We sell spraying gear through farm dealers, and smallholders and contractors keep asking for something that treats terraces, wet ground and orchards where a tractor can't go. I'd like you to design a battery crop-spraying quadcopter for that catalogue, carrying 10 litres (10 kg). Plan on 3,000 a year. It's a middle-priced product: buyers compare prices, but they also expect to repair it for years.

It has to fly on the pack we already sell: 44.4 V, 16 Ah, 4.7 kg, with a body of 172 × 222 × 108 mm. With a full tank it should hover for nine minutes on one pack and draw no more than 3,400 W doing it, and one pack should be enough to spray the tank empty. One person lifts it into a pickup, so keep it under 25 kg with the pack in and the tank empty. Packed for the road it must fit a space 850 mm square and 750 mm high. Packing it, and changing the battery, must need no tools.

It works in spray mist, dust and sun, and gets hosed down every evening, so the body and the electronics need IP65. People will land it badly on rough ground with the tank still full; it should take three times its weight through the landing gear. How you make the parts and who supplies them is up to you.

The designer's answer:

I start with the weight, because everything else follows from it. My budget is 16.7 kg with the pack, or 26.7 kg full. Adding up the parts in the materials chosen below gives about 18.6 kg, so I size the structure for 28.6 kg. That is 281 N, or 70 N a rotor in hover. Gusts and a sloshing tank need a margin of about two, so each rotor should reach 139 N. I expect that at 3,700 rpm, and 66 N at 2,500 rpm.

**Rotors large enough for the pack**

The pack holds 44.4 × 16 = 710 Wh. Nine minutes at 3,400 W uses 510 Wh, so hover power decides the rotor size. For a given thrust, ideal power falls as the radius grows. A 305 mm blade radius would need 381/305 = 1.25 times the power of a 381 mm one. I take 381 mm and put the shafts 695 mm from the centre. Neighbouring shafts are then 983 mm apart and the discs clear by 221 mm.

Such large rotors turn slowly enough for direct drive. An 8120 outrunner at 100 rpm/V gives about 0.095 N m/A. Full thrust takes some 5.3 N m, which is 56 A against the controller's 60 A limit and just under the motor's 5.5 N m peak. Torque follows thrust, so hover at 28.6 kg takes about 2.7 N m, or 28 A. The controller carries 40 A continuously, but the motor is rated at only 2.8 N m. I come back to that in the check.

The stator sits on a cast base with two 6001 bearings. The bell hangs from a cast cap, and gaps under its rim let cooling air out. The blades pivot on 8 mm shoulder screws between a milled hub and a 4 mm bridge. A 70 g blade with its centre near 180 mm pulls 0.07 × 0.18 × 387² = 1.9 kN at full speed, so the screw is held at both ends. The blades are PBT-GF30, which keeps its stiffness when wet.

**Packing it into 850 mm**

With rigid arms the motors alone would span about 1,075 mm. Arms that pull off would mean parting power leads, a signal lead and a spray hose four times at every move. So the arms fold. A horizontal pin, folding them down, would let thrust turn the joint with 139 N × 0.368 m = 51 N m. A vertical pin lies parallel to the thrust, which then has no moment about it. It also keeps the nozzles upright. I fold all four arms the same way round, by 133.9°, until each meets a finger on the next arm's hinge. A sprung catch holds it there.

The joint must still carry bending: 139 N × 0.362 m = 50 N m at the parting face. The hinge lug is only 33 mm high, so alone it would see a couple of about 1.5 kN. I therefore split a cone between the two halves and close a threaded collar over it. A round tooth on each split edge carries bending from one half to the other, and its sloping flanks let it swing free. The collar runs back 26 mm by hand, with an O-ring to stop it shaking loose. The leads run inside the tubes with a loose coil to pay out. The hose runs underneath.

The arm tubes are 40 mm 7075-T6, with 1.5 mm walls inboard of the hinge and 1 mm outboard. At the outer clamp ring the moment is 139 × 0.556 = 77 N m. That puts 46 MPa in the inner tube, and perhaps three times as much at the edge of the small key hole there, against a yield near 500 MPa. The clamp's two rings stand 43 mm apart, so they push 1.8 kN opposite ways, which the webs between them carry. Carbon outer tubes would be lighter, but the four in aluminium weigh only 0.42 kg together and carbon would save about 0.18 kg. At a middle price I stay with aluminium.

**Tank, battery and landing gear**

The tank hangs between two leaning ladders, with its filler behind the canopy. The battery slides over a low stop into a tray on top of the tank, and two straps hold it. Its plug on one of the front legs is the isolator. The sump is at the front edge of the tank's floor, where liquid gathers in forward flight, and its filter unscrews to drain the tank. The pump gives at most 5 l/min and 4.8 bar. Four size-01 nozzles pass about 1.6 l/min together at 3 bar and empty 10 litres in 6.3 minutes.

Three times the full weight is 842 N, or 210 N a leg. A leg leans 20°, so 72 N acts across it. The tank holds it sideways 352 mm up from the skid, where the moment is 25 N m. In a 20 × 1 mm tube, less its bolt holes, that is about 160 MPa. If a skid drags with half the load, each leg sees 105 N fore and aft, which puts about 105 × 0.176 = 18.5 N m into the end of the lower rung, about 53 MPa beside its sleeve. Landing on one skid doubles these stresses. Landing on one foot puts about 640 MPa in its leg, and 842 × 0.14 = 118 N m, or about 550 MPa, in its 18 × 1 mm skid beside the tee. Rubber feet at the skids' ends meet the ground first.

**Making 3,000, and so 12,000 of most parts**

Pods, motor bases and caps and leg sockets are die-cast in A380, then machined where bearings, tubes and threads need it. The arm clamps are milled from 6061-T6 bar, which costs more than casting but gives them more margin. The hinge halves, rungs, tees and lower shell are moulded in PA6-GF30, and the canopy in ASA. These shapes need draft and even walls, so thick places are cored. Tubes are sawn and drilled in jigs. The frame plates are laser-cut, and the brackets cut and bent. The tank is rotationally moulded in HDPE, which makes a closed hollow shape without a core. Motor sets, pump, flight electronics, radar, nozzles and plugs are bought.

For sealing, a 3 mm foam gasket is squeezed to 2 mm under the canopy, rubber seals close the arm mouths, and glands grip the leads. Each controller has its own gasketed box on the pod, cooled through the casting. The motors stay open: their windings are varnished, and base and pod have drains.

Assembly starts at the tank. Pump, radar and tray go on it, then the ladders, the shell and the two frame plates, with the distribution board and arm clamps between them. Each arm is built up with its pod and motor, with the leads joined while the pod is open below, and then pushed into its clamp. Nozzles, propellers and battery come last. For service, the pod's lower half comes off to reach the motor plug, and a controller is changed together with its leads.

**Check against the brief**

- 10 litres: to be tested by filling. Thrust is 4 × 139 = 556 N, about twice the full weight.
- Our pack: met. The tray is about 174 × 224 mm inside for a body of 172 × 222 mm, with the shell 20 mm above it.
- 3,400 W in hover: to be tested. Four shafts at 2.7 N m and about 2,580 rpm take 2,920 W, which leaves only 14% for electrical losses, electronics and pump. If it draws more, weight must come off.
- Nine minutes: to be tested. The shafts alone use 438 of 710 Wh, so little reserve is left.
- Tank emptied on one pack: 6.3 minutes of spraying, to be confirmed with the endurance test.
- Under 25 kg: met, at an estimated 18.6 kg.
- Packed size: met, at about 730 × 705 × 632 mm with the blades swung in along the arms, inside 850 × 850 × 750 mm.
- No tools for packing or battery: met. Collars, catches, straps and plug work by hand.
- IP65 for body and controllers: to be tested, along with the pump, flowmeter, level sensor and pack outside them.
- Sun: not shown. The tank's HDPE needs a UV-stabilised grade.
- Three times the weight on landing: missed on a single foot, where leg and skid would pass their 500 MPa yield, so both need thicker walls. On one skid the legs hold at 320 MPa, but a dragged lower rung nears the strength of damp PA6-GF30 and must be deeper. The whole gear, with the tank's bosses, needs a drop test.
- Repair for years: open. Motors and controllers unscrew, but hinges are glued and riveted to their tubes, so each hinge half must be stocked with its tube.
- Middle price: not costed, which must be done before tooling.

The main weakness is mass. I am 1.9 kg over budget, and a full aircraft hovers just under the motors' rated torque, so winding temperature must be measured, and larger motors fitted if it is too high. The arm clamp's thin crowns reach an estimated 137 MPa at full thrust, the price of letting them flex to grip. Die-cast in A380, which yields at 160 MPa, they would have a margin of 1.17, too little for a casting that holds a rotor. So the clamps are milled from 6061-T6 bar, like the hubs. That yields at 240 MPa or more and gives a margin of 1.75 against yielding. Fatigue, with the bolts' preload, has still to be worked out. The moulded hinge should be proof-loaded to 75 N m before anyone flies it. And with four rotors, a failed motor brings the aircraft down. The flight controller therefore stops the other three when that happens. Before release this stop must be tested, also against false alarms, which would drop the aircraft too. The controller also keeps every flight inside a boundary set for the field, at no more than 8 m/s and 20 m above the lowest ground around it. A fall from there lasts √(2 × 20 / 9.81) = 2.0 s and carries 16 m, and a second's delay in stopping the rotors adds 8 m. So people, the pilot included, stay at least 30 m outside the boundary. Terraces that climb higher than this ceiling allows are sprayed in strips, each with a boundary of its own.

design.py (build123d, millimetres) builds the pieces and their assembly, and ends with product, the parts list, where each made piece names the folder of its shop programs. Its other words: bodies: what moves as one, the first standing still; joins: how the copies of a body hold; joints: a tree, each at 0 in the pose drawn; stops: copies that meet at the end of a range; followers: pushed along until they touch; cables: drawn only; order: each copy with the way it comes from, and how far; show: about six seconds of the product at work; limbs: a latch, tab or flap that bends as part of its piece; carries: the load of its use; yearly: how many are made in a year; spec: the ratings, loads, sizes and flows of such a product; drives: what moves each axis; tools: tool points with their payload; balances: it walks, flies, swims or balances. Part 1 of 5:

FILE: design.py
"""Ten-litre spraying quadcopter with folding arms. The nose points to -y; an arm's own x runs outward from the centre."""

import math
from collections import namedtuple
from functools import cache

from build123d import *


# ---- Layout
ARM_Z = 523  # arm axes above the floor
ARM_ANGLES = (45, 135, 225, 315)  # rear right, rear left, front left, front right
HINGE_R = 333  # centre to the face where an arm parts
ROTOR_R = 695  # centre to a motor's shaft
PROP_R = 381
TUBE_D = 40
DRAFT = 1  # mouldings
CAST_DRAFT = 2  # die castings
M3_CLEAR, M4_CLEAR = 3.4, 4.5
M3_COUNTERBORE = 6.5  # DIN 974-1
COARSE = {3: 0.5, 4: 0.7, 5: 0.8, 6: 1}  # ISO 261 pitches

# ---- Canopy and lower shell (heights from the arm axes)
PLAN = ((58, 168), (141, 85), (123, 0))  # a quarter of the outline: nose, arm corner, waist
RIM = ((0, 21), (85, 25), (138, 25), (166, 1))  # the skirt's lower edge: y, height
PLAN_Z = 25
SKIRT_DRAFT, SKIRT_WALL, LEDGE_WIDTH, ROOF_WALL = 5, 1.6, 2.9, 2.6
EAVES_Z, EAVES_BLEND = 39, 3
ROOF_FILLET, LEDGE_FILLET = 1.5, 0.8  # inside corners
ROOF = ((-180, 35, 84), (-150, 47, 86), (-110, 59, 88), (-60, 70, 86), (0, 77, 80), (50, 78, 72), (100, 71, 64), (140, 56, 59), (180, 32, 56))  # y, crown height, half width between the creases
ROOF_CROWN = ((0, 1), (0.4, 0.97), (0.7, 0.91), (0.9, 0.85), (1, 0.8))  # share of that half width, share of the height
ROOF_FLANK = ((0.05, 0.72), (0.11, 0.56), (0.19, 0.5), (0.29, 0.5), (0.4, 0.44), (0.55, 0.22), (0.76, 0.07), (1, -0.04))  # the scoop outside the crease
ROOF_HALF = 150
CANOPY_SCREWS = ((49, 147, 43), (123, 74, 39))  # x, y, height of the head's seat
SHELL_TOP, SHELL_FLOOR, SHELL_WALL, SHELL_DRAFT, SHELL_INSET, SHELL_CORNER = 27, -37, 3, 6.5, 2.8, 7  # the skirt clears the rim by 1 a side
CHEEK_DEPTH = 0.8  # sunk panels under a crease, on the flanks and beside nose and tail
FLANK_CHEEK = ((-32, -40), (73, -40), (70, -7), (-7, -7), (-30, -13))  # y, height
END_CHEEK = ((46, -40), (88, -40), (86, -3), (57, -10), (48, -18))  # x, height
GASKET_T, GASKET_SQUEEZED = 3, 2  # closed-cell foam
SEAL_WASHER = (3, 5.6, 0.5)  # under the screws of canopy and covers
VENT_COUNT, VENT_PITCH, VENT_W, VENT_H, VENT_Z = 5, 10, 4, 24, -19
SEAL_HOLE, SEAL_BORE, SEAL_D, SEAL_IN, SEAL_OUT = 45, 39, 49, 150, 167
LEAD_HOLE_X, LEAD_HOLE_D = 90, 25
BATTERY_LEADS = ((0, -4.5, 6), (0, 4.5, 6))  # x, y and diameter of each lead in its gland
SIGNAL_LEADS = {"pump supply": (3, 3.5, 4), "pump command": (-2.5, 4, 2.5), "flowmeter": (-4.5, 0, 2.5), "radar": (-2, -4, 3), "level sensor": (3, -3.5, 2.5)}
GROMMET_D, GROMMET_BORE, GROMMET_PANEL, GROMMET_FLANGE = 30, 19, 2, 2

# ---- Frame inside the shell
PLATE_T = 2
CLAMP_H, CLAMP_W, CLAMP_SPAN, CLAMP_SLIT, CLAMP_WEB, CLAMP_BORE = 23, 20.5, 26, 3, 3.5, 40.05
CLAMP_FACE = 7  # from a ring's bolts to the clamp's end
CLAMP_POST_D, CLAMP_WEB_Y = 10, 28.5  # the webs leave room for a 3 mm cutter beside the rings
CLAMP_RS = (96, 139)
SPIGOT_D, ARM_KEY_D = 8, 2.5  # spigots locate each clamp in both plates; a dog point through the outer one clocks the tube
LOWER_INSET, UPPER_INSET = 12.5, 7
POST_D, POST_SLEEVE = 12, (4.3, 8)  # the shell's posts, and the spacers in them that take the screws' load
HATCH = ((45, 70), (70, 45))
PLATE_WINDOW = (110, 50, 36)  # y, width, length
CLINCH_HOLE = {3: 4.2, 4: 5.4}
STANDOFF_H = 8
BOARD_HALF, BOARD_CORNER, BOARD_T = 58, 28, 2
BOARD_SCREW, BOARD_HOLE = (18, 50), 3.2
SOCKET_R = 50  # motor sockets, on the arms' lines
OUTLET, OUTLET_PITCH = (-48, 11), 5  # pump and power module sockets
BATTERY_PAD, BATTERY_LEAD_HOLE = (48, 6), 4.8
PAD_AT, PAD_SIZE, PAD_T = (14, 22), 12, 3
CONTROLLER = (44, 62, 16)
POWER_MODULE, POWER_MODULE_Y = (54, 38, 14), 104
RECEIVER, RECEIVER_X = (22, 44, 10), -86
ANTENNA_D, ANTENNA_H, ANTENNA_Y = 54, 14, -104

# ---- Folding joint (x from the parting face)
INNER_TUBE_START, INNER_TUBE_WALL = 93, 1.5  # it butts a shoulder in its clamp
OUTER_TUBE_WALL = 1
TUBE_BORE = 40.15  # room for the adhesive and for drawn tube of 0.1 over size
ROOT_L, ROOT_D, FLANGE_T, FLANGE_HALF = 65, 47, 4, 26
PIN_X, PIN_Y, PIN_D, PIN_L, PIN_WASHER = -6, -32, 6, 50, (6.4, 12, 1.6)
KNUCKLE_R, LUG_HALF, FORK_GAP, FORK_TAIL = 8, 16.7, 17.9, -22
FORK_CORE, LUG_CORE = (-13, 19, 3), (-0.2, -23.2, 2.6, 6)  # they keep the walls even: y, z, diameter; x, y, width, length
HEEL_Y = -16  # beyond this the sleeve's lug fills a notch in the root's flange
FINGER_Z, FINGER_H, FINGER_T = -21, 8, 6
CATCH_W, CATCH_T, CATCH_TAIL, CATCH_DRAFT, CATCH_SCREW = 8.5, 4, 6, 0.5, (-3.2, 13)
LEAF_T, LEAF_H, HOOK_ANGLE, HOOK_LIP, LEAD_IN_ANGLE, LEAD_IN_L = 2.5, 10, 18, 1.8, 75, 5  # the hook's faces, from the arm's line
CONE_START, CONE_END, CONE_BIG, CONE_SMALL, CONE_STOCK = 5, 34, 49.4, 46.4, 0.3  # the split cone under the collar; both halves are turned
SPLIT_GAP = 0.2
TOOTH_X, TOOTH_R, TOOTH_H, TOOTH_FILLET, TOOTH_PLAY = 19, 13, 4, 1.2, 0.15  # a round tooth on each edge of the split keys the sleeve to the tongue, under the collar
TAKE_UP = 4  # the tongue lies on the tube as drawn; the collar can run on so far, which closes its cone by 0.4 on the diameter
LOCK_THREAD, LOCK_PITCH, LOCK_START, SLEEVE_END = 46, 2, 43, 56
COLLAR_D, COLLAR_SHOULDER, COLLAR_END, COLLAR_TAIL_D, COLLAR_BORE, COLLAR_RELIEF = 52, 54, 73, 46, 40.5, 5.5
COLLAR_TURNS = 13
RING_X, RING_CORD, RING_GROOVE = 63.5, 1.5, (42.5, 2)  # an O-ring in the collar drags on the tube with about 0.7 N m, so that it can't shake loose
SIDE_RIVETS, TOP_RIVETS, CLIP_X, SLEEVE_RIVET_X = (-58, -30), (-58, -43, -28), -28, 22
RIVET_HOLE = 4.1
BUSH_D, BUSH_L, BUSH_FLANGE, BUSH_T = 8, 8, 12, 1
HOSE_Z = -30
FOLD = 133.9  # until the pod's peg meets the next arm's finger
TUBE_PLUG_R, TUBE_PLUG_L = 112, 10  # grips the leads and keeps spray out of the body
POWER_LEAD_D, SIGNAL_LEAD_D, SIGNAL_Z = 4, 2.5, -7
SLACK_R, SLACK_PITCH, SLACK_TURNS, SLACK_X = 11, 56, 2, -183  # a loose coil of the leads pays out as the arm folds

# ---- Pod (x from the motor's shaft)
POD_START, POD_END, POD_R, POD_GAP = -170, 50, 22, 0.4
POD_PINCH = 0.2  # the halves close by so much on the tube
OUTER_TUBE_END = -50
BOX_END, BOX_HALF, BOX_TOP, BOX_FLOOR, BOX_WALL = -61, 25, 32, 14, 2.5
COVER_RIM, COVER_GASKET_T = 33, 1.5  # foam, squeezed by a third
EAR_XS, EAR_Y, EAR_W, EAR_H, CLAMP_EAR_H, BAND_R = (-164, -57), 26, 12, 14, 12, 25
BOSS_D, CLAMP_BOSS_H = 10, 8  # for the motor's screws
SADDLE, RAIL = (24, 28), (25, 5)  # width and top of the saddle behind the box; half width and top of the rail along the barrel
GUSSET_PITCH, GUSSET_COUNT, GUSSET_Z = 20, 3, -17  # the zigzag on the clamp's flanks
PEG, PEG_D = (39, -23.5), 6  # the next arm's catch holds it when the arm is folded
MOTOR_SCREW = (20, 26.5)
SEAT_Z, PILOT_D, PILOT_H = 24, 30, 2
FEED_X, PHASE_X, LEAD_D, STATOR_LEAD_X = -155, -75, 18, 33  # lead holes that the plugs pass
KEY_X, KEY_D = -110, 6  # clocks the pod on its tube
ESC_X, ESC_SIZE, ESC_Z, ESC_T = -115.5, (101, 41), 25.5, 1.6
ESC_SCREW, ESC_LEAD_HOLE = (45, 15.5), 3
PAIR_PITCH, PHASE_PITCH = 7.2, 5  # between the pins of an XT60, and between the phase leads
FEED_LEADS = ((-1, PAIR_PITCH / 2, POWER_LEAD_D), (-1, -PAIR_PITCH / 2, POWER_LEAD_D), (4.5, 0, SIGNAL_LEAD_D))  # in their glands
PHASE_LEADS, LAMP_LEAD = [(1, k * PHASE_PITCH, POWER_LEAD_D) for k in (-1, 0, 1)], (-6, 0, 2)
MT60, MT60_X, MT60_PINS = (15.5, 18, 8), -18, 4  # the motor's plug: diameter, length of a half, engagement; where it parts; its pins' radius
CUSHION_X, CUSHION_D, CUSHION_BORE, CUSHION_T, CUSHION_LEAD = -31, 41, 14.5, 8, (13.5, 4)  # foam that holds that plug in the barrel, with a hole for the lamp's lead
HEAT_PAD, HEAT_PAD_X, HEAT_GAP = (44, 16, 1.5), -108, 1.2
COVER_LOW, COVER_HIGH, COVER_STEP, COVER_WALL, COVER_SLOPE = 43, 51, -120, 2, 24
COVER_PANEL = (44, 23, 0.8)
COVER_BOSS_D, COVER_FILLET = 9, 1  # the screws' wells and the inside corners
LENS_END, LENS_SPIGOT, LENS_WALL, LENS_RIBS = 66, 7, 2, 12

# ---- Motor, 8120 outrunner
BASE_D, BASE_FLOOR, BASE_RIM = 92, 27, 37
BEARING = (12, 28, 8)  # 6001
BEARING_ZS = (29, 52)
SPACER_BORE = 24
INNER_SPACER, SPACER_LEAD_IN = (12.1, 16), 0.5  # bore and diameter: it bears on the 6001's inner rings alone
SPACER_COLLAR = (23, 2)  # diameter and width; it centres the inner spacer in the outer until the shaft enters
BEARING_TUBE_D, SHOULDER_D, HUB_TOP = 35, 25, 63
STATOR_D, STATOR_BORE, STATOR_Z, STATOR_H, SLOTS, COIL_HEAD = 80, 54, 43, 20, 36, 4
MAGNETS, AIR_GAP = 42, 0.4
BELL_D, YOKE_BORE, YOKE_Z, YOKE_TOP = 88, 85, 38, 69.5
CAP_TOP, CAP_T, CAP_TOE, CAP_VANES, CAP_BOSS = 75, 3, 66, 12, 65.5
SHAFT_END, SHAFT_HEAD_D, SHAFT_HEAD_H, PRESS = 26, 16, 2.5, 0.03
SHIM = (12, 18, 0.5)
GLUE_PLAY = 0.08  # on the diameter, for retaining compound
BASE_HOLE_R, BASE_HOLE_D = 36, 11.5  # for the leads, cooling and draining
DRAIN_D, DRAIN_DRAFT, DRAIN_R = 5, 7, 21  # cored drains: two in the trough round the bearing tube, one in the pod's belly under the stator's leads
SHAFT_GROOVE, BORE_GROOVE = (11.5, 1.1), (29.4, 1.3)  # DIN 471 and DIN 472

# ---- Propeller
HUB_SCREW, PIVOT_R, PIVOT_D, PIVOT_L = 11, 35, 8, 16
HUB_T, HUB_END_R, HUB_HALF, POST_GAP = 12, 9, 16, 6
BRIDGE_T, BRIDGE_WINDOW = 4, 14
WASHER_BORE, WASHER_D, WASHER_T, WAVE_T = 8.4, 16, 1.6, 0.5  # the wave washer stands in a gap of 0.8 and nips the blade with about 100 N, 200 N mm
ROOT_T, ROOT_WEB, ROOT_R, ROOT_END, EYE_D, EYE_BOSS = 8, 5.8, 13, 50, 10, 17  # a steel-backed bush lines the eye
BLADE_EDGE, BLADE_RISE, BLADE_SEAM = 1, 4, 2.3
BLADE = ((44, 11, -11, 0, 5.6), (52, 14, -13, 4, 6), (62, 20, -19, 8, 6), (78, 22, -28, 13, 5.4), (97, 23, -35, 16, 5), (125, 22, -34, 17, 4.8),
         (160, 20, -31, 16, 4.6), (200, 18, -28, 15, 4.4), (250, 16, -25, 13, 4), (300, 14, -22, 12, 3.5), (345, 12, -18, 11, 2.9),
         (PROP_R, 10, -16, 10, 2.2))  # radius, leading edge, trailing edge, pitch angle, thickness; the last two are what thrust and stiffness ask
AEROFOIL = ((0, 0), (0.06, 0.5), (0.18, 0.9), (0.33, 1), (0.55, 0.84), (0.8, 0.44), (1, 0))  # share of chord and of thickness
TIP_CORNER = 5
UNDERCAMBER, CAMBER_FROM, CAMBER_FULL = 0.04, 52, 97  # share of the chord, and the radii over which it grows: 139 N at 3,700 rpm, 66 N in hover at 2,500 rpm
BLADE_FOLD = (-104.6, 101.9)  # until the root meets a post of the hub

# ---- Drop rod and nozzle
HOLDER_Z, HOLDER_FLANGE, HOLDER_SCREW = -28, (54, 36, 4), (22, 13)
ROD_X, ROD_D, ROD_TOP, ROD_END, ROD_BORE = -10, 14, -78, -174, 6
HOLDER_HUB_D, HOLDER_HUB_END, HOLDER_D, HOLDER_END = 28, -54, 19, -101
HOLDER_FILLET, HOLDER_BLEND, ROD_CHAMFER = 1.5, 2, 0.5  # inside corners; the rod's chamfer clears the one in its socket
ROD_KEY = (5, 12)  # a flat keys the rod in its holder: its distance from the axis and its length
ROD_THREAD, ROD_PITCH, ROD_STUD, ROD_NECK, ROD_RELIEF = 12, 1, 6, 7.5, 2  # below and above the nozzle's top
ROD_SPIGOT, NOZZLE_RING_Z = (9, 5), -8.5  # it seals in an O-ring, so the nozzle is aimed anywhere within a turn and then locked by its nut
NOZZLE_NUT = (17, 4)
BARB_Z, BARB_L, BARB_SEAT = -115, 9, (6, 10)  # the seat is a flat: its distance from the axis and its length
NOZZLE_L, VALVE_Z, VALVE_D, NOZZLE_CAP_H = 47, -22, 27, 20

# ---- Landing gear (in a ladder's own frame: z up the legs from the skid, x outward)
SKID_X, SKID_Z, SKID_D, SKID_HALF, SKID_WALL = 284, 14, 18, 234, 1
LEG_Y, LEG_LEAN, LEG_D, LEG_WALL, LEG_START, LEG_END = 66, 20, 20, 1, 12, 492
SLEEVE_WALL, SLEEVE_PLAY, BOLT_FLAT = 2.6, 0.2, 13.5
CROSS_HOLE, SPACER_D = 4.2, 6  # a spacer through each rung and leg lets its bolt come tight
TEE_HALF, TEE_TOP, TEE_BOLT = 17, 42, 30
RUNG_ZS, RUNG_H, RUNG_BAR, RUNG_POCKETS = (142, 352), 24, (14, 18), 4
RUNG_FILLET, RUNG_ROOT_FILLET = 1.4, 0.7  # half its wall in the pockets, a quarter at the sleeves
SOCKET_MOUTH, SOCKET_BOLT, SOCKET_FLANGE_T, SOCKET_BOSS, SOCKET_RIB = 462, 476, 5, 7, (4, 18)
SOCKET_PLAN = ((14, -13), (14, 13), (7, 22), (-33, 25), (-33, -25), (7, -22))
FOOT_D, FOOT_L, FOOT_END, FOOT_GROOVES = 28, 48, 6, (11, 21)
PLUG_HOLDER_Z, PLUG_HOLDER_H, PLUG_EAR_X = 444, 30, 16
POWER_SOCKET, POWER_SOCKET_AT, POWER_SCREW = (26, 24, 44), (3, -27, 6), 9
POWER_NOSE, POWER_GRIP, POWER_PINS = (15, 33, 12), 16, 8  # a QS10 plug: what enters the socket, what stands out for the hand, half the pins' pitch

# ---- Tank
TANK_WALL, TANK_ROUND, TANK_PARTING, TANK_BOTTOM = 3, 20, 305, 220
TANK_DECK, TANK_LAND, TANK_SILL = 342, 348, 386
TANK_NOSE, TANK_RECESS, TANK_TAIL = -161, -147, 322
INSERT_D, INSERT_L, INSERT_FLANGE, INSERT_T = 10, 9, 16, 4
TANK_CHANNEL = ((42, TANK_DECK), (50, TANK_LAND), (93, TANK_LAND), (112, TANK_SILL + 4))
TANK_SHOULDER = ((-200, 356), (-122, 356), (-92, TANK_SILL), (92, TANK_SILL), (135, TANK_LAND + 4), (190, TANK_LAND + 4), (205, TANK_DECK - 1), (360, TANK_DECK - 1))
TANK_BILGE = ((86, TANK_BOTTOM), (163, TANK_PARTING))
FLUTE_YS, FLUTE_R, FLUTE_DEPTH = (-62, -32), 14, 4
NECK_Y, NECK_D, NECK_TOP, NECK_PITCH, NECK_THREAD, MOUTH_D = 262, 92, 376, 3, 12, 82
NECK_SEAT, NECK_FLANGE, NECK_HOLE = 344, 97, 87
LID_H, LID_WALL, LID_RIBS, LID_GRIP = 30, 3, 6, 8
LID_RELIEF, LID_TURNS = 6, 5
STRAINER_T, LID_SEAL_D, LID_SEAL_T, LID_RECESS, VENT_D = 1, 88, 3, 2, 8
SUMP, SUMP_Y, SUMP_DRAFT = (90, 60, 18), -68, 8  # at the floor's front edge, where the liquid gathers in flight
OUTLET_AT, OUTLET_D, OUTLET_TURN, OUTLET_L = (-20, -63), 20, 25, 27
FILTER_THREAD, FILTER_PITCH, FILTER_STUD, FILTER_TURNS = 20, 1.5, 7, 5
LEVEL_AT, LEVEL_D, LEVEL_BOSS = (22, -68), 12, (18, 24, 5)  # the boss: spigot, flange and its thickness

# ---- Battery, radar and pump
SHEET_T, BEND_R = 2, 2
BATTERY, BATTERY_FOOT, BATTERY_WALL, BATTERY_CORNER = (172, 222, 108), 4, 2.5, 14
BATTERY_STRIP, BATTERY_STRIP_X = (12, 180), 75  # rubber under the battery
CELL, CELLS = (12, 176, 90), 12
TRAY_SCREW, TRAY_LIP, TRAY_STOP, TRAY_TAB, TRAY_WINDOW = (62, 48), 24, 12, 60, (84, 170)
TRAY_FLARE = 15  # the side lips lean out, and guide the battery as it slides in over the low front stop
STRAP_YS, STRAP_W, STRAP_T = (84, -70), 20, 1.2
RADAR, RADAR_Y, RADAR_Z, RADAR_TILT, RADAR_SCREW = (62, 18, 62), -171, 302, 10, 15
RADAR_BRACKET_H = 26
PUMP_PLATE, PUMP_PLATE_SCREW = ((-56, -108), (56, -108), (86, -30), (86, 52), (-86, 52), (-86, -30)), ((62, -52), (45, 42))
PUMP_EAR, PUMP_LIP = (30, 36), 10
PUMP_AT, PUMP_DROP, PUMP_SCREW = (25, -5), 27, (14, 20)
METER_AT, METER_DROP = (-74, 22), 33
BRANCH_UP = 18


# ---- Modelling helpers
Drilling = namedtuple("Drilling", "at along d depth tap tap_depth ream countersink", defaults=(0, 0, 0, 0))
UP, DOWN = Vector(0, 0, 1), Vector(0, 0, -1)
ON_FLOOR = (Align.CENTER, Align.CENTER, Align.MIN)
HANGING = (Align.CENTER, Align.CENTER, Align.MAX)
ALONG_X = Plane(origin=(0, 0, 0), x_dir=(0, 1, 0), z_dir=(1, 0, 0))


def tan(degrees):
    return math.tan(math.radians(degrees))


def corners(x, y):
    return [(x, y), (-x, y), (-x, -y), (x, -y)]


def polar(radius, degrees, across=0):
    """A point at a radius on a line from the centre, and so far to the left of that line."""
    spot = Vector(radius, across).rotate(Axis.Z, degrees)
    return spot.X, spot.Y


def whole_outline(quarter):
    """The anticlockwise outline that a quarter gives when mirrored about both axes."""
    right = [(x, -y) for x, y in quarter] + [(x, y) for x, y in quarter[::-1] if y]
    return right + [(-x, -y) for x, y in right]


def inset(outline, distance):
    """An anticlockwise outline with every side moved inward."""
    moved = []
    for k, here in enumerate(outline):
        before, after = (Vector(here) - Vector(outline[k - 1])).normalized(), (Vector(outline[(k + 1) % len(outline)]) - Vector(here)).normalized()
        spot = Vector(here) + UP.cross(before + after) * (distance / (1 + before.dot(after)))
        moved.append((spot.X, spot.Y))
    return moved


def revolved(profile, plane=Plane.XY):
    """A solid of revolution about the plane's normal, from its (radius, height) corners."""
    with BuildPart() as solid:
        with BuildSketch(Plane(plane.origin, plane.x_dir, -plane.y_dir)):
            Polygon(*profile, align=None)
        revolve(axis=Axis(plane.origin, plane.z_dir))
    return solid.part


def post(at, d, length, draft=0, way=UP):
    """A round post that narrows by its draft from its foot."""
    return revolved([(0, 0), (d / 2, 0), (d / 2 - length * tan(draft), length), (0, length)], Plane(at, z_dir=way))


def ring(bore, d, height, z=0):
    return revolved([(bore / 2, z), (d / 2, z), (d / 2, z + height), (bore / 2, z + height)])


def block(centre, size, height, draft=0, radius=0):
    """A rectangular pad from the height of its centre, up or down, that narrows by its draft."""
    with BuildPart() as pad:
        with BuildSketch(Plane(centre, (1, 0, 0), UP if height > 0 else DOWN)):
            RectangleRounded(*size, radius) if radius else Rectangle(*size)
        extrude(amount=abs(height), taper=draft)
    return pad.part


def prism(outline, plane, length, draft=0, radius=0, both=False):
    """An outline drawn out along its plane's normal, with rounded corners."""
    with BuildPart() as solid:
        with BuildSketch(plane) as section:
            Polygon(*outline, align=None)
            if radius:
                fillet(section.vertices(), radius)
        extrude(amount=length, taper=draft, both=both)
    return solid.part


def tapped(at, along, size, thread):
    """A blind tapped hole, drilled three pitches deeper than its thread."""
    return Drilling(at, along, round(size - COARSE[size], 2), thread + 3 * COARSE[size], size, thread)


def drill(holes):
    """Cuts drilled, reamed and tapped holes into the piece that is being built."""
    cutters = []
    for hole in holes:
        r = (hole.ream or hole.d) / 2
        mouth = [(hole.tap / 2, -1), (hole.tap / 2, hole.tap_depth), (r, hole.tap_depth)] if hole.tap else [(r, -1)]
        if hole.countersink:
            mouth = [(hole.countersink / 2 + 1, -1), (r, hole.countersink / 2 - r)]
        cutters.append(revolved([(0, -1), *mouth, (r, hole.depth), (0, hole.depth + r / tan(59))], Plane(hole.at, z_dir=hole.along)))
    add(cutters, mode=Mode.SUBTRACT)


def upright_edges(shape):
    return [edge for edge in shape.edges() if abs((edge @ 1 - edge @ 0).normalized().Z) > 0.8]


def level_edges(shape, z):
    """The edges that lie flat at one height."""
    return [edge for edge in shape.edges() if all(abs((edge @ share).Z - z) < 0.001 for share in (0, 0.5, 1))]


def seam(shape, one, other):
    """The edges along which two solids meet in a shape that is made of them."""
    skins = one.shell(), other.shell()
    return [edge for edge in shape.edges() if all(skin.distance_to(edge @ 0.5) < 0.001 for skin in skins)]


# ---- Canopy and shell
OUTLINE = whole_outline(PLAN)
LEDGE_Z = SHELL_TOP + GASKET_SQUEEZED
DECK_Z = CLAMP_H + PLATE_T
CANOPY_SEATS = [(*spot, z) for x, y, z in CANOPY_SCREWS for spot in corners(x, y)]
LEG_TOP = (ARM_Z + SHELL_FLOOR - SKID_Z) / math.cos(math.radians(LEG_LEAN))
LEG_TOP_X = SKID_X - (ARM_Z + SHELL_FLOOR - SKID_Z) * tan(LEG_LEAN)
CLAMP_POSTS = [polar(r, angle, across) for angle in ARM_ANGLES for r in CLAMP_RS for across in (CLAMP_SPAN, -CLAMP_SPAN)]
CLAMP_SPIGOTS = [polar(r, angle) for angle in ARM_ANGLES for r in CLAMP_RS]
# Two of a leg socket's four screws are the arm clamp's own bolts, one inboard and one outboard of the leg; the other two mirror them about the leg
FLANK_POSTS = [polar(r, ARM_ANGLES[0], -CLAMP_SPAN) for r in CLAMP_RS]
SOCKET_SCREWS = [(x - LEG_TOP_X, side * (y - LEG_Y)) for x, y in FLANK_POSTS for side in (1, -1)]
LEG_BOLTS = [spot for x, y in FLANK_POSTS for spot in corners(x, y)]
LEG_SCREWS = [spot for x, y in FLANK_POSTS for spot in corners(x, 2 * LEG_Y - y)]
CLAMP_BOLTS = [spot for x, y in FLANK_POSTS for spot in corners(y, x)]
SHELL_POSTS = LEG_BOLTS + LEG_SCREWS
LEAD_HOLES = [(LEAD_HOLE_X, 0), (-LEAD_HOLE_X, 0)]
ARM_FACE = sum(PLAN[1]) / math.sqrt(2)
ROOF_STATIONS = [share * ROOF_HALF / 2 for share, _ in ROOF_CROWN] + [(1 + share) * ROOF_HALF / 2 for share, _ in ROOF_FLANK]  # the same for every section, so that the creases run through
VENT_XS = [VENT_PITCH * (k - (VENT_COUNT - 1) / 2) for k in range(VENT_COUNT)]


def tapered_plan(low, high, inset_low, inset_high, radius):
    """The body's ten-sided plan between two heights."""
    with BuildPart() as form:
        for z, distance in ((low, inset_low), (high, inset_high)):
            with BuildSketch(Plane.XY.offset(z)):
                Polygon(*inset(OUTLINE, distance), align=None)
        loft(ruled=True)
        fillet(upright_edges(form.part), radius)
    return form.part


def skirt_form(wall, low=-10, high=90):
    return tapered_plan(low, high, wall + (low - PLAN_Z) * tan(SKIRT_DRAFT), wall + (high - PLAN_Z) * tan(SKIRT_DRAFT), SHELL_CORNER - wall)


@cache
def roof_form(wall):
    """All that lies under the crowned roof with its two scoops."""
    with BuildPart() as form:
        for y, crown, half in ROOF:
            side = [(share * half, rise) for share, rise in ROOF_CROWN] + [(half + share * (ROOF_HALF - half), rise) for share, rise in ROOF_FLANK]
            line = [(x, EAVES_Z + rise * (crown - EAVES_Z) - wall) for x, rise in [(-x, rise) for x, rise in side[:0:-1]] + side]
            with BuildSketch(Plane.XZ.offset(-y)):
                with BuildLine():
                    add(Edge.make_spline([Vector(spot) for spot in line], parameters=[-x for x in ROOF_STATIONS[:0:-1]] + ROOF_STATIONS))
                    Polyline(line[-1], (ROOF_HALF, -20), (-ROOF_HALF, -20), line[0])
                make_face()
        loft()
    return form.part


def under_rim(lift=0):
    """All that lies below the skirt's edge."""
    edge = [(-y, z + lift) for y, z in RIM[:0:-1]] + [(y, z + lift) for y, z in RIM]
    return prism([(-250, edge[0][1]), *edge, (250, edge[0][1]), (250, -60), (-250, -60)], Plane.YZ, 250, both=True)


def make_canopy():
    with BuildPart() as rebate:  # its ledge bears on the gasket
        add(skirt_form(SKIRT_WALL, -15, LEDGE_Z))
        fillet(level_edges(rebate.part, LEDGE_Z), LEDGE_FILLET)
    with BuildPart() as room:
        add(skirt_form(SKIRT_WALL + LEDGE_WIDTH))
        add(roof_form(ROOF_WALL), mode=Mode.INTERSECT)
        add(rebate.part)
        add([post((x, y, DECK_Z), 8, 40, -DRAFT) for x, y, _ in CANOPY_SEATS], mode=Mode.SUBTRACT)
        fillet(room.faces().sort_by(Axis.Z)[-1].edges(), ROOF_FILLET)  # under the eaves and round the posts
    with BuildPart() as canopy:
        add(skirt_form(0))
        add(roof_form(0), mode=Mode.INTERSECT)
        fillet(canopy.faces().sort_by(Axis.Z)[-1].edges(), EAVES_BLEND)
        add(room.part, mode=Mode.SUBTRACT)
        add(under_rim(), mode=Mode.SUBTRACT)
        add([post((x, y, z), 6, 20, -DRAFT) for x, y, z in CANOPY_SEATS], mode=Mode.SUBTRACT)
        add([post((x, y, z), M3_CLEAR, 25, -0.6, DOWN) for x, y, z in CANOPY_SEATS], mode=Mode.SUBTRACT)
    return canopy.part


def shell_inset(z):
    return SHELL_INSET + (SHELL_TOP - z) * tan(SHELL_DRAFT)


def shell_form(wall, past=0):
    low, high = SHELL_FLOOR + wall, SHELL_TOP + past
    with BuildPart() as form:
        add(tapered_plan(low, high, shell_inset(low) + wall, shell_inset(high) + wall, SHELL_CORNER - wall))
        fillet(form.edges().group_by(Axis.Z)[0], 4.5 - wall)
    return form.part


def arm_hole(angle):
    """The mouth for one arm's seal."""
    return post((*polar(SEAL_IN - 5, angle), 0), SEAL_HOLE - 0.3, 30, -DRAFT, polar(1, angle))


def vent_slots():
    with BuildPart() as slots:
        for x in VENT_XS:
            with BuildSketch(Plane.XZ.offset(PLAN[0][1] - 18)):
                with Locations((x, VENT_Z)):
                    SlotOverall(VENT_H, VENT_W, rotation=90)
            extrude(amount=20)
    return slots.part


def cheeks():
    low = SHELL_FLOOR - 5
    with BuildPart() as panels:
        add(prism(FLANK_CHEEK, Plane.YZ, 200, both=True))
        add(prism(END_CHEEK, Plane.XZ, 200, both=True))
        mirror(about=Plane.YZ)
        add(tapered_plan(low, 0, shell_inset(low) + CHEEK_DEPTH, shell_inset(0) + CHEEK_DEPTH, SHELL_CORNER - CHEEK_DEPTH), mode=Mode.SUBTRACT)
    return panels.part


@cache
def lower_shell_moulding():
    with BuildPart() as shell:
        add(shell_form(0))
        add(cheeks(), mode=Mode.SUBTRACT)
        add(shell_form(SHELL_WALL, 1), mode=Mode.SUBTRACT)
        add([post((x, y, SHELL_FLOOR + 2), POST_D + 0.4, -DECK_Z - SHELL_FLOOR - 2, DRAFT) for x, y in SHELL_POSTS])  # posts under the lower plate
        add([post((x, y, -DECK_Z), POST_SLEEVE[1] + 0.2, 13, -0.6, DOWN) for x, y in SHELL_POSTS], mode=Mode.SUBTRACT)
        with Locations(*[(x, y, SHELL_FLOOR) for x, y in LEAD_HOLES]):
            Cylinder(LEAD_HOLE_D / 2, SHELL_WALL, align=ON_FLOOR, mode=Mode.SUBTRACT)
        add([arm_hole(angle) for angle in ARM_ANGLES], mode=Mode.SUBTRACT)
    return shell.part


def make_lower_shell():
    with BuildPart() as shell:
        add(lower_shell_moulding())
        add(vent_slots(), mode=Mode.SUBTRACT)
    return shell.part


def make_canopy_gasket():
    with BuildPart() as gasket:
        with BuildSketch() as band:
            Polygon(*inset(OUTLINE, SHELL_INSET), align=None)
            fillet(band.vertices(), SHELL_CORNER)
            offset(amount=-SHELL_WALL, mode=Mode.SUBTRACT)
        extrude(amount=GASKET_T)
    return gasket.part


def shell_face():
    """The sloping face that an arm passes through, in the arm's frame."""
    return Plane((ARM_FACE - shell_inset(0), 0, 0), z_dir=(1, 0, -tan(SHELL_DRAFT)))


def make_arm_seal():
    with BuildPart() as seal:
        add(revolved([(SEAL_BORE / 2, SEAL_IN), (SEAL_D / 2, SEAL_IN), (SEAL_D / 2, SEAL_OUT - 5), (SEAL_D / 2 - 1.5, SEAL_OUT - 4), (SEAL_D / 2 - 1.5, SEAL_OUT - 1),
                      (SEAL_D / 2 - 2.5, SEAL_OUT), (SEAL_BORE / 2, SEAL_OUT)], ALONG_X))
        split(bisect_by=shell_face(), keep=Keep.TOP)
        add(revolved([(SEAL_BORE / 2, SEAL_IN - 3), (SEAL_HOLE / 2 - 0.5, SEAL_IN - 3), (SEAL_HOLE / 2 + 0.4, SEAL_IN - 1), (SEAL_HOLE / 2 + 0.4, SEAL_OUT - 5),
                      (SEAL_BORE / 2, SEAL_OUT - 5)], ALONG_X))
    return seal.part


def gland(hole, leads):
    """A rubber bung, 1 over the size of its hole, that seals and grips its leads; its flange lies on z = 0. A knife slit runs out from each lead"""
    r, length = hole / 2, 5.5
    with BuildPart() as bung:
        with BuildSketch(Plane.XZ):
            Polygon((0, 1), (r + 1.3, 1), (r + 1.3, 0), (r + 0.5, 0), (r + 0.5, 0.8 - length), (r - 0.3, -length), (0, -length), align=None)
        revolve(axis=Axis.Z)
        for x, y, d in leads:
            with Locations((x, y)):
                Hole(d / 2)
    return bung.part


def make_battery_gland():
    return gland(LEAD_HOLE_D, BATTERY_LEADS)


def make_signal_gland():
    return gland(LEAD_HOLE_D, SIGNAL_LEADS.values())


def make_feed_gland():
    return gland(LEAD_D, FEED_LEADS)


def make_phase_gland():
    return gland(LEAD_D, [*PHASE_LEADS, LAMP_LEAD])


# ---- Frame inside the shell
def make_lower_plate():
    y, width, length = PLATE_WINDOW
    with BuildPart() as plate:
        with BuildSketch() as flat:
            Polygon(*inset(OUTLINE, LOWER_INSET), align=None)
            fillet(flat.vertices(), 5)
            with Locations((0, y), (0, -y)):
                RectangleRounded(width, length, 8, mode=Mode.SUBTRACT)
            for spots, d in ((CLAMP_BOLTS, CLINCH_HOLE[4]), (SHELL_POSTS, M4_CLEAR), (CLAMP_SPIGOTS, SPIGOT_D + 0.2), (corners(*BOARD_SCREW), CLINCH_HOLE[3]),
                             (LEAD_HOLES, LEAD_HOLE_D)):
                with Locations(*spots):
                    Circle(d / 2, mode=Mode.SUBTRACT)
        extrude(amount=PLATE_T)
    return plate.part


def make_upper_plate():
    with BuildPart() as plate:
        with BuildSketch() as flat:
            Polygon(*inset(OUTLINE, UPPER_INSET), align=None)
            Polygon(*whole_outline(HATCH), align=None, mode=Mode.SUBTRACT)
            fillet(flat.vertices(), 5)
            for spots, d in ((CLAMP_POSTS, M4_CLEAR), (CLAMP_SPIGOTS, SPIGOT_D + 0.2), ([seat[:2] for seat in CANOPY_SEATS], CLINCH_HOLE[3])):
                with Locations(*spots):
                    Circle(d / 2, mode=Mode.SUBTRACT)
        extrude(amount=PLATE_T)
    return plate.part


CLAMP_R, CLAMP_HALF = sum(CLAMP_RS) / 2, (CLAMP_RS[1] - CLAMP_RS[0]) / 2


CLAMP_SHOULDER = INNER_TUBE_START - CLAMP_R
ARM_CLAMP_HOLES = [Drilling((CLAMP_HALF, 0, DECK_Z), DOWN, 3.3, 10, 4, 7)]


def clamp_bore():
    """It leaves a shoulder for the tube at the inner end and a lead-in at the outer one."""
    r, end = CLAMP_BORE / 2, CLAMP_HALF + CLAMP_FACE
    return revolved([(0, -end - 1), (r - INNER_TUBE_WALL, -end - 1), (r - INNER_TUBE_WALL, CLAMP_SHOULDER), (r, CLAMP_SHOULDER), (r, end - 1.2), (r + 2.2, end + 1),
                     (0, end + 1)], ALONG_X)


def make_arm_clamp():
    """Two rings round the tube, each between two posts that bear on the plates. At full thrust they push 1.8 kN opposite ways, which the webs carry.
    Milled from bar; the cutter's radius of 1.5 in the upright corners isn't drawn."""
    with BuildPart() as half_ring:
        add(post((-CLAMP_W, 0, 0), 2 * CLAMP_H + 1, 2 * CLAMP_W, way=(1, 0, 0)))
        add(block((CLAMP_FACE - CLAMP_W / 2, 0, 0), (CLAMP_W, 2 * CLAMP_SPAN), CLAMP_H), mode=Mode.INTERSECT)
        add(block((0, 0, 0), (3, 2 * CLAMP_SPAN), CLAMP_H))
        add([post((0, y, 0), CLAMP_POST_D, CLAMP_H) for y in (CLAMP_SPAN, -CLAMP_SPAN)])
        add(post((0, 0, CLAMP_H - 1), SPIGOT_D, PLATE_T + 1))
    with BuildPart() as clamp:
        with PolarLocations(CLAMP_HALF, 2):
            add(half_ring.part)
        add([block((0, y, 0), (2 * CLAMP_HALF, CLAMP_WEB), CLAMP_H) for y in (CLAMP_WEB_Y, -CLAMP_WEB_Y)])
        mirror(about=Plane.XY)
        add([post((x, y, -DECK_Z), M4_CLEAR, 2 * DECK_Z) for x, y in corners(CLAMP_HALF, CLAMP_SPAN)], mode=Mode.SUBTRACT)
        add(clamp_bore(), mode=Mode.SUBTRACT)
        with Locations((0, CLAMP_SPAN, 0)):
            Box(4 * CLAMP_HALF, 2 * CLAMP_POST_D, CLAMP_SLIT, mode=Mode.SUBTRACT)  # the two bolts on this side close it by 0.5 at 2 N m
        drill(ARM_CLAMP_HOLES)
    return clamp.part


DISTRIBUTION_OUTLINE = whole_outline(((BOARD_CORNER, BOARD_HALF), (BOARD_HALF, BOARD_CORNER)))
BATTERY_PINS = [(BATTERY_PAD[0], side * BATTERY_PAD[1]) for side in (1, -1)]
MOTOR_PINS = [polar(SOCKET_R, angle, side * PAIR_PITCH / 2) for angle in ARM_ANGLES for side in (1, -1)]
OUTLET_PINS = [(OUTLET[0], row * OUTLET[1] + side * OUTLET_PITCH / 2) for row in (1, -1) for side in (1, -1)]
ESC_FEED, ESC_PHASES = FEED_X + FEED_LEADS[0][0] - ESC_X, PHASE_X + PHASE_LEADS[0][0] - ESC_X


def make_distribution_board():
    with BuildPart() as board:
        with BuildSketch():
            Polygon(*DISTRIBUTION_OUTLINE, align=None)
            for spots, d in ((corners(*BOARD_SCREW), BOARD_HOLE), (BATTERY_PINS, BATTERY_LEAD_HOLE), (MOTOR_PINS, 4.5), (OUTLET_PINS, 2.7)):
                with Locations(*spots):
                    Circle(d / 2, mode=Mode.SUBTRACT)
        extrude(amount=BOARD_T)
    return board.part


def make_controller_board():
    with BuildPart() as board:
        with BuildSketch():
            RectangleRounded(*ESC_SIZE, 3)
            for spots, d in ((corners(*ESC_SCREW), BOARD_HOLE), ([(ESC_FEED, side * PAIR_PITCH / 2) for side in (1, -1)], ESC_LEAD_HOLE),
                             ([(ESC_PHASES, k * PHASE_PITCH) for k in (-1, 0, 1)], ESC_LEAD_HOLE)):
                with Locations(*spots):
                    Circle(d / 2, mode=Mode.SUBTRACT)
        extrude(amount=ESC_T)
    return board.part


# ---- Folding joint
OUTER_TUBE_START = CONE_START - 1
OUTER_TUBE_L = ROTOR_R + OUTER_TUBE_END - HINGE_R - OUTER_TUBE_START
INNER_TUBE_L = HINGE_R - FLANGE_T - INNER_TUBE_START
RIVET_SPOTS = [(x, Vector(0, side, 0)) for side in (1, -1) for x in SIDE_RIVETS] + [(x, UP) for x in TOP_RIVETS]


def root_radius(x):
    return ROOT_D / 2 + (x + FLANGE_T) * tan(0.6)


def wall_holes(spots, radius, d=RIVET_HOLE):
    """Holes through one wall of a tube along x, each from the side that is named with it."""
    return [Drilling(Vector(x, 0, 0) + side * radius, -side, d, 7) for x, side in spots]


def tube(d, wall, length, holes, plane):
    with BuildPart() as cut:
        with BuildSketch(plane):
            Circle(d / 2)
            Circle(d / 2 - wall, mode=Mode.SUBTRACT)
        extrude(amount=length)
        drill(holes)
    return cut.part


INNER_TUBE_HOLES = [*wall_holes([(x + HINGE_R - INNER_TUBE_START, side) for x, side in [*RIVET_SPOTS, (CLIP_X, DOWN)]], TUBE_D / 2),
                    Drilling((CLAMP_RS[1] - INNER_TUBE_START, 0, TUBE_D / 2), DOWN, ARM_KEY_D - 0.2, 7, ream=ARM_KEY_D)]
POD_ON_TUBE = ROTOR_R - HINGE_R - OUTER_TUBE_START
OUTER_TUBE_HOLES = [*wall_holes([(SLEEVE_RIVET_X - OUTER_TUBE_START, Vector(0, -1, 0))], TUBE_D / 2), *wall_holes([(POD_ON_TUBE + KEY_X, DOWN)], TUBE_D / 2, KEY_D + 0.5),
                    *wall_holes([(POD_ON_TUBE + FEED_X, UP), (POD_ON_TUBE + PHASE_X, UP)], TUBE_D / 2, LEAD_D)]


def make_inner_tube():
    return tube(TUBE_D, INNER_TUBE_WALL, INNER_TUBE_L, INNER_TUBE_HOLES, ALONG_X)


def make_outer_tube():
    return tube(TUBE_D, OUTER_TUBE_WALL, OUTER_TUBE_L, OUTER_TUBE_HOLES, ALONG_X)


def make_tube_plug():
    """Larger than the tube's bore, so that it squeezes the leads; z runs along the arm and x downward. A knife slit runs out from each lead"""
    with BuildPart() as plug:
        with BuildSketch():
            Circle(TUBE_D / 2 - INNER_TUBE_WALL + 0.5)
        extrude(amount=TUBE_PLUG_L)
        chamfer(plug.edges().filter_by(GeomType.CIRCLE), 1.5)
        with GridLocations(1, PAIR_PITCH, 1, 2):
            Hole(POWER_LEAD_D / 2)
        with Locations((-SIGNAL_Z, 0)):
            Hole(SIGNAL_LEAD_D / 2)
    return plug.part


def knuckle(tail, plane, height, draft=0, both=False):
    """A round eye about the hinge pin, with a tail that joins it to its sleeve."""
    with BuildPart() as eye:
        with BuildSketch(plane):
            with BuildLine():
                CenterArc((PIN_X, PIN_Y), KNUCKLE_R, 0, 360)
            make_face()
            Polygon(*tail, align=None)
        extrude(amount=height, taper=draft, both=both)
    return eye.part


FORK_HALF = (PIN_L - PIN_WASHER[2]) / 2
CATCH_TOP, CATCH_SCREW_ZS = FINGER_Z + FINGER_H / 2, (CATCH_SCREW[1], -CATCH_SCREW[1])
HINGE_PIN = Vector(HINGE_R + PIN_X, PIN_Y)
PEG_SWUNG = HINGE_PIN + (Vector(ROTOR_R + PEG[0], PEG[1]) - HINGE_PIN).rotate(Axis.Z, -FOLD)
PEG_FOLDED = PEG_SWUNG.rotate(Axis.Z, 90) - Vector(HINGE_R, 0)  # where the neighbour's peg comes to rest


def catch_lean(z):
    """How far the draft draws in each face of the catch's leg."""
    return (z - CATCH_TOP) * tan(CATCH_DRAFT)


def cone(stock=0):
    """The outer line of the split cone, from the parting face."""
    return [(CONE_BIG / 2 + stock, 0), (CONE_BIG / 2 + stock, CONE_START), (CONE_SMALL / 2 + stock, CONE_END)]


def cone_turning():
    """What the lathe takes off the cone."""
    return revolved([(CONE_BIG / 2 + 1, CONE_START), *cone()[1:], (CONE_SMALL / 2, CONE_END + 2), (CONE_BIG / 2 + 1, CONE_END + 2)], ALONG_X)


def split_teeth(play=0):
    """They pass the arm's bending from the sleeve to the tongue, so that the lug is spared; their flanks are flat enough to swing out about the pin."""
    return [post((TOOTH_X, TOOTH_H - TOOTH_R, 0), 2 * (TOOTH_R + play), FLANGE_HALF, 0.6, way) for way in (UP, DOWN)]


def catch_pilots():
    """Cored for the catch's screws."""
    return [post((CATCH_SCREW[0], FLANGE_HALF + 1, z), 2.4, 8.8, 0.6, (0, -1, 0)) for z in CATCH_SCREW_ZS]

@cache
def hinge_root_moulding():
    back = ALONG_X.offset(-FLANGE_T)
    with BuildPart() as tongue:
        add(revolved([(TUBE_D / 2 - 0.55, 0), (CONE_BIG / 2 + CONE_STOCK + 0.05, 0), *cone(CONE_STOCK)[1:], (TUBE_D / 2 - 0.2, CONE_END)], ALONG_X))
        split(bisect_by=Plane((0, SPLIT_GAP, 0), z_dir=(-tan(0.6), 1, 0)), keep=Keep.TOP)
        add(split_teeth(TOOTH_PLAY), mode=Mode.SUBTRACT)
    with BuildPart() as fork:  # its ears run out into gussets over and under the barrel
        add(knuckle([(PIN_X - 7, PIN_Y - 3.5), (PIN_X, PIN_Y), (-1, PIN_Y + 3), (-1, -11), (FORK_TAIL, -12), (FORK_TAIL, -18)], Plane.XY, FORK_HALF, both=True))
        add(prism([(-40, 1.5 - FORK_HALF), (PIN_X, -FORK_HALF), (5, 0.16 - FORK_HALF), (5, FORK_HALF - 0.16), (PIN_X, FORK_HALF), (-40, FORK_HALF - 1.5)], Plane.XZ, 50),
            mode=Mode.INTERSECT)
        add(prism([(-40, -FORK_GAP - 1), (PIN_X, -FORK_GAP), (5, -FORK_GAP - 0.12), (5, FORK_GAP + 0.12), (PIN_X, FORK_GAP), (-40, FORK_GAP + 1)], Plane.XZ, 50),
            mode=Mode.SUBTRACT)
    with BuildPart() as root:
        with BuildSketch(back):
            with Locations((1, 0)):
                RectangleRounded(2 * FLANGE_HALF - 2, 2 * FLANGE_HALF, 3)
            with Locations((HEEL_Y + 0.5, 0)):
                Rectangle(FLANGE_HALF, 2 * FORK_GAP, align=(Align.MAX, Align.CENTER), mode=Mode.SUBTRACT)
        extrude(amount=FLANGE_T, taper=DRAFT)
        with BuildSketch(back):  # the finger that stops the folded neighbour
            with Locations((PEG_FOLDED.Y - PEG_D / 2, FINGER_Z)):
                Rectangle(PEG_FOLDED.Y - PEG_D / 2 - FLANGE_HALF + 5, FINGER_H, align=(Align.MAX, Align.CENTER))
        extrude(amount=FINGER_T, taper=DRAFT)
        with BuildSketch(back) as pads:  # for the catch's screws
            with Locations(*[(FLANGE_HALF + catch_lean(z), z) for z in CATCH_SCREW_ZS]):
                Rectangle(10, 7, align=(Align.MAX, Align.CENTER))
        extrude(pads.sketch, FLANGE_T - 0.5, taper=DRAFT)
        extrude(pads.sketch, 2 * CATCH_SCREW[0] + FLANGE_T, taper=DRAFT)
        add(post((-FLANGE_T, 0, 0), ROOT_D, ROOT_L - FLANGE_T, 0.6, (-1, 0, 0)))
        add([tongue.part, fork.part])
        add([post((0, FORK_CORE[0], side * FORK_CORE[1]), FORK_CORE[2], FLANGE_T - 0.1, DRAFT, (-1, 0, 0)) for side in (1, -1)] + catch_pilots(), mode=Mode.SUBTRACT)
        add(revolved([(0, -ROOT_L), (TUBE_D / 2 - 0.3, -ROOT_L), (TUBE_D / 2 - 0.9, -FLANGE_T), (TUBE_D / 2 - 2, -FLANGE_T), (TUBE_D / 2 - 1.9, 0), (0, 0)], ALONG_X),
            mode=Mode.SUBTRACT)
    return root.part


HINGE_ROOT_HOLES = [Drilling((PIN_X, PIN_Y, FORK_HALF), DOWN, PIN_D - 0.2, PIN_L + 3, ream=PIN_D, countersink=PIN_D + 0.8),
                    *wall_holes([*RIVET_SPOTS, (CLIP_X, DOWN)], ROOT_D / 2)]
TONGUE_SEAT = OUTER_TUBE_START - 2  # from here on the tongue is bored to the tube's size


def make_hinge_root():
    with BuildPart() as root:
        add(hinge_root_moulding())
        add(revolved([(0, -ROOT_L), (TUBE_BORE / 2 + 0.5, -ROOT_L), (TUBE_BORE / 2, -ROOT_L + 0.5), (TUBE_BORE / 2, -FLANGE_T), (0, -FLANGE_T)], ALONG_X),
            mode=Mode.SUBTRACT)
        add([post((TONGUE_SEAT, 0, 0), TUBE_D, CONE_END, way=(1, 0, 0)), cone_turning()], mode=Mode.SUBTRACT)
        drill(HINGE_ROOT_HOLES)
    return root.part


LEAF_ROOT = FLANGE_HALF + CATCH_T
ARM_CATCH_HOLES = [Drilling((CATCH_SCREW[0], LEAF_ROOT, z), (0, -1, 0), 3.1, CATCH_T + 2) for z in CATCH_SCREW_ZS]


@cache
def arm_catch_moulding():
    """A leaf behind the finger, on a leg that is screwed to the flange's edge. Its hook snaps behind the neighbour's peg, and lets go at about 17 N."""
    back, inner, beside = -CATCH_W, LEAF_T - CATCH_W, -FLANGE_T - 0.1
    touch = PEG_FOLDED + Vector(polar(PEG_D / 2, HOOK_ANGLE + 90))
    throat = touch - Vector(1, tan(HOOK_ANGLE)) * (touch.X - inner)
    lip = touch + Vector(polar(HOOK_LIP, HOOK_ANGLE))
    tip = lip + Vector(polar(LEAD_IN_L, LEAD_IN_ANGLE))
    with BuildPart() as catch:
        with BuildSketch(Plane.XY.offset(CATCH_TOP)) as plan:
            Polygon((back, FLANGE_HALF - CATCH_TAIL), (beside, FLANGE_HALF - CATCH_TAIL), (beside, LEAF_ROOT - 1), (inner, LEAF_ROOT + 1), throat, lip, tip,
                    tip + Vector(-2.5, 0.7), (back, throat.Y + 2.5), align=None)
            fillet(plan.vertices(), 0.6)
        extrude(amount=-LEAF_H, taper=CATCH_DRAFT)
        add(block((0.5 - CATCH_W / 2, FLANGE_HALF + CATCH_T / 2, CATCH_TOP), (CATCH_W + 1, CATCH_T), CATCH_SCREW[1] + 5 - CATCH_TOP, CATCH_DRAFT))
    return catch.part


def make_arm_catch():
    with BuildPart() as catch:
        add(arm_catch_moulding())
        drill(ARM_CATCH_HOLES)
    return catch.part


def end_face(x, width):
    """What lies inboard of one half of the sleeve's end, with draft from its middle."""
    lean = CONE_BIG * tan(0.7)
    return prism([(-1, -CONE_BIG), (x + lean, -CONE_BIG), (x, 0), (x + lean, CONE_BIG), (-1, CONE_BIG)], Plane.XZ, width)


def sleeve_core():
    r = TUBE_D / 2
    return revolved([(0, -FLANGE_T), (r - 1.2, -FLANGE_T), (r - 1.1, OUTER_TUBE_START), (r - 0.7, OUTER_TUBE_START), (r - 0.15, SLEEVE_END), (0, SLEEVE_END)], ALONG_X)


@cache
def hinge_sleeve_moulding():
    """Unlocked, the lug alone carries the arm: its neck fills all the room between the root's barrel and the collar."""
    heel, toe = 0.4 - FLANGE_T, CONE_START - 0.2
    with BuildPart() as lug:
        add(knuckle([(PIN_X, PIN_Y), (PIN_X + 6.5, PIN_Y - 4.5), (toe, PIN_Y + 5), (toe, HEEL_Y), (heel, HEEL_Y), (heel, PIN_Y + KNUCKLE_R - 1)], Plane.XY, LUG_HALF, 0.6))
        mirror(about=Plane.XY)
    with BuildPart() as tongue_room:
        add(end_face(CONE_END + SPLIT_GAP, -CONE_BIG))
        add(split_teeth(), mode=Mode.SUBTRACT)
    with BuildPart() as sleeve:
        add(revolved([(0, 0), *cone(CONE_STOCK), (LOCK_THREAD / 2, CONE_END + 1), (LOCK_THREAD / 2, SLEEVE_END - 1), (LOCK_THREAD / 2 - 1, SLEEVE_END), (0, SLEEVE_END)], ALONG_X))
        add(tongue_room.part, mode=Mode.SUBTRACT)
        add(end_face(SPLIT_GAP, CONE_BIG), mode=Mode.SUBTRACT)
        add(lug.part)
        add(sleeve_core(), mode=Mode.SUBTRACT)
        fillet([edge for edge in upright_edges(sleeve.part) if abs((edge @ 0.5).X - TOOTH_X) < TOOTH_R], TOOTH_FILLET)
        add([post((PIN_X, PIN_Y, 0), BUSH_D - 0.9, LUG_HALF, -DRAFT, way) for way in (UP, DOWN)], mode=Mode.SUBTRACT)
        add([block((*LUG_CORE[:2], way * LUG_HALF), LUG_CORE[2:], way * (1.2 - LUG_HALF), 0.6, 1) for way in (1, -1)], mode=Mode.SUBTRACT)
    return sleeve.part


RIVET_SEAT, RIVET_SUNK, RIVET_SINK = CONE_SMALL / 2 + 0.1, 0.7, 9  # its head lies under the cone
HINGE_SLEEVE_HOLES = [Drilling((PIN_X, PIN_Y, LUG_HALF), DOWN, BUSH_D - 0.2, 2 * LUG_HALF + 3, ream=BUSH_D),
                      Drilling((SLEEVE_RIVET_X, -RIVET_SEAT - RIVET_SUNK, 0), (0, 1, 0), RIVET_HOLE, 7, countersink=RIVET_SINK)]


def make_hinge_sleeve():
    with BuildPart() as sleeve:
        add(hinge_sleeve_moulding())
        add(revolved([(0, OUTER_TUBE_START), (TUBE_BORE / 2, OUTER_TUBE_START), (TUBE_BORE / 2, SLEEVE_END - 0.5), (TUBE_BORE / 2 + 0.5, SLEEVE_END), (0, SLEEVE_END)],
                     ALONG_X), mode=Mode.SUBTRACT)
        add(cone_turning(), mode=Mode.SUBTRACT)
        drill(HINGE_SLEEVE_HOLES)
    return sleeve.part


COLLAR_START = CONE_START + TAKE_UP
SLEEVE_THREAD_START = LOCK_START - TAKE_UP - 1
COLLAR_MOUTH = CONE_BIG - (CONE_BIG - CONE_SMALL) * TAKE_UP / (CONE_END - CONE_START)
COLLAR_OUTSIDE = [(COLLAR_D / 2 - 0.5, COLLAR_START), (COLLAR_D / 2, COLLAR_START + 0.5), (COLLAR_D / 2, COLLAR_SHOULDER), (COLLAR_TAIL_D / 2, COLLAR_END - 4),
                  (COLLAR_TAIL_D / 2, COLLAR_END - 0.5), (COLLAR_TAIL_D / 2 - 0.5, COLLAR_END)]


def make_lock_collar():
    inside = [(COLLAR_BORE / 2, COLLAR_END), (COLLAR_BORE / 2, SLEEVE_END + COLLAR_RELIEF - 1), (LOCK_THREAD / 2 + 0.2, SLEEVE_END + COLLAR_RELIEF - 1),
              (LOCK_THREAD / 2 + 0.2, SLEEVE_END - 1), (LOCK_THREAD / 2, SLEEVE_END - 1), (LOCK_THREAD / 2, LOCK_START), (CONE_SMALL / 2, LOCK_START),
              (CONE_SMALL / 2, CONE_END), (COLLAR_MOUTH / 2, COLLAR_START)]
    with BuildPart() as collar:
        with BuildSketch(Plane.XZ):
            Polygon(*COLLAR_OUTSIDE, *inside, align=None)
        revolve(axis=Axis.Z)
        with Locations((0, 0, RING_X)):
            Cylinder(RING_GROOVE[0] / 2, RING_GROOVE[1], mode=Mode.SUBTRACT)
    return collar.part


# ---- Pod
EARS = [(x, y) for x in EAR_XS for y in (EAR_Y, -EAR_Y)]
ESC_SCREWS = [(ESC_X + x, y) for x, y in corners(*ESC_SCREW)]
POD_MOUTHS = [(FEED_X, LEAD_D), (PHASE_X, LEAD_D), (STATOR_LEAD_X, LEAD_D), (0, PILOT_D + 0.1)]  # for the leads and the motor's pilot
BOX_X, BOX_L = (POD_START + BOX_END) / 2, BOX_END - POD_START
BOX_MOUTH = [size - 2 * (BOX_TOP - POD_GAP) * tan(DRAFT) for size in (BOX_L, 2 * BOX_HALF)]


def half_pipe(way):
    """One half of the pod's barrel, solid, with draft on its ends."""
    with BuildPart() as pipe:
        add(post((POD_START - 1, 0, 0), 2 * POD_R, POD_END - POD_START + 2, way=(1, 0, 0)))
        add(block(((POD_START + POD_END) / 2, 0, way * POD_GAP), (POD_END - POD_START, 3 * POD_R), way * 2 * POD_R, DRAFT), mode=Mode.INTERSECT)
    return pipe.part


def pod_bore():
    return post((POD_START - 5, 0, 0), TUBE_D, POD_END - POD_START + 10, way=(1, 0, 0))


def ears(way, height):
    """Lugs for the screws that clamp the tube; a band round the barrel ties each pair."""
    with BuildPart() as lugs:
        add(post((POD_START - 1, 0, 0), 2 * BAND_R, POD_END - POD_START, way=(1, 0, 0)))
        with BuildSketch(Plane((0, 0, way * POD_GAP), (1, 0, 0), (0, 0, way))) as plan:
            with Locations(*[(x, 0) for x in EAR_XS]):
                SlotCenterToCenter(2 * EAR_Y, EAR_W, rotation=90)
        extrude(plan.sketch, BAND_R + 1, taper=DRAFT, mode=Mode.INTERSECT)
        extrude(plan.sketch, height - POD_GAP, taper=DRAFT)
    return lugs.part


def motor_bosses(way, height):
    """Posts beside the barrel, each tied to it by a web."""
    return [post((x, y, way * POD_GAP), BOSS_D, height - POD_GAP, CAST_DRAFT, (0, 0, way)) for x, y in corners(*MOTOR_SCREW)] + \
           [block((x, math.copysign(abs(y) - 6, y), way * POD_GAP), (4.5, 12), way * (height - POD_GAP), CAST_DRAFT) for x, y in corners(*MOTOR_SCREW)]
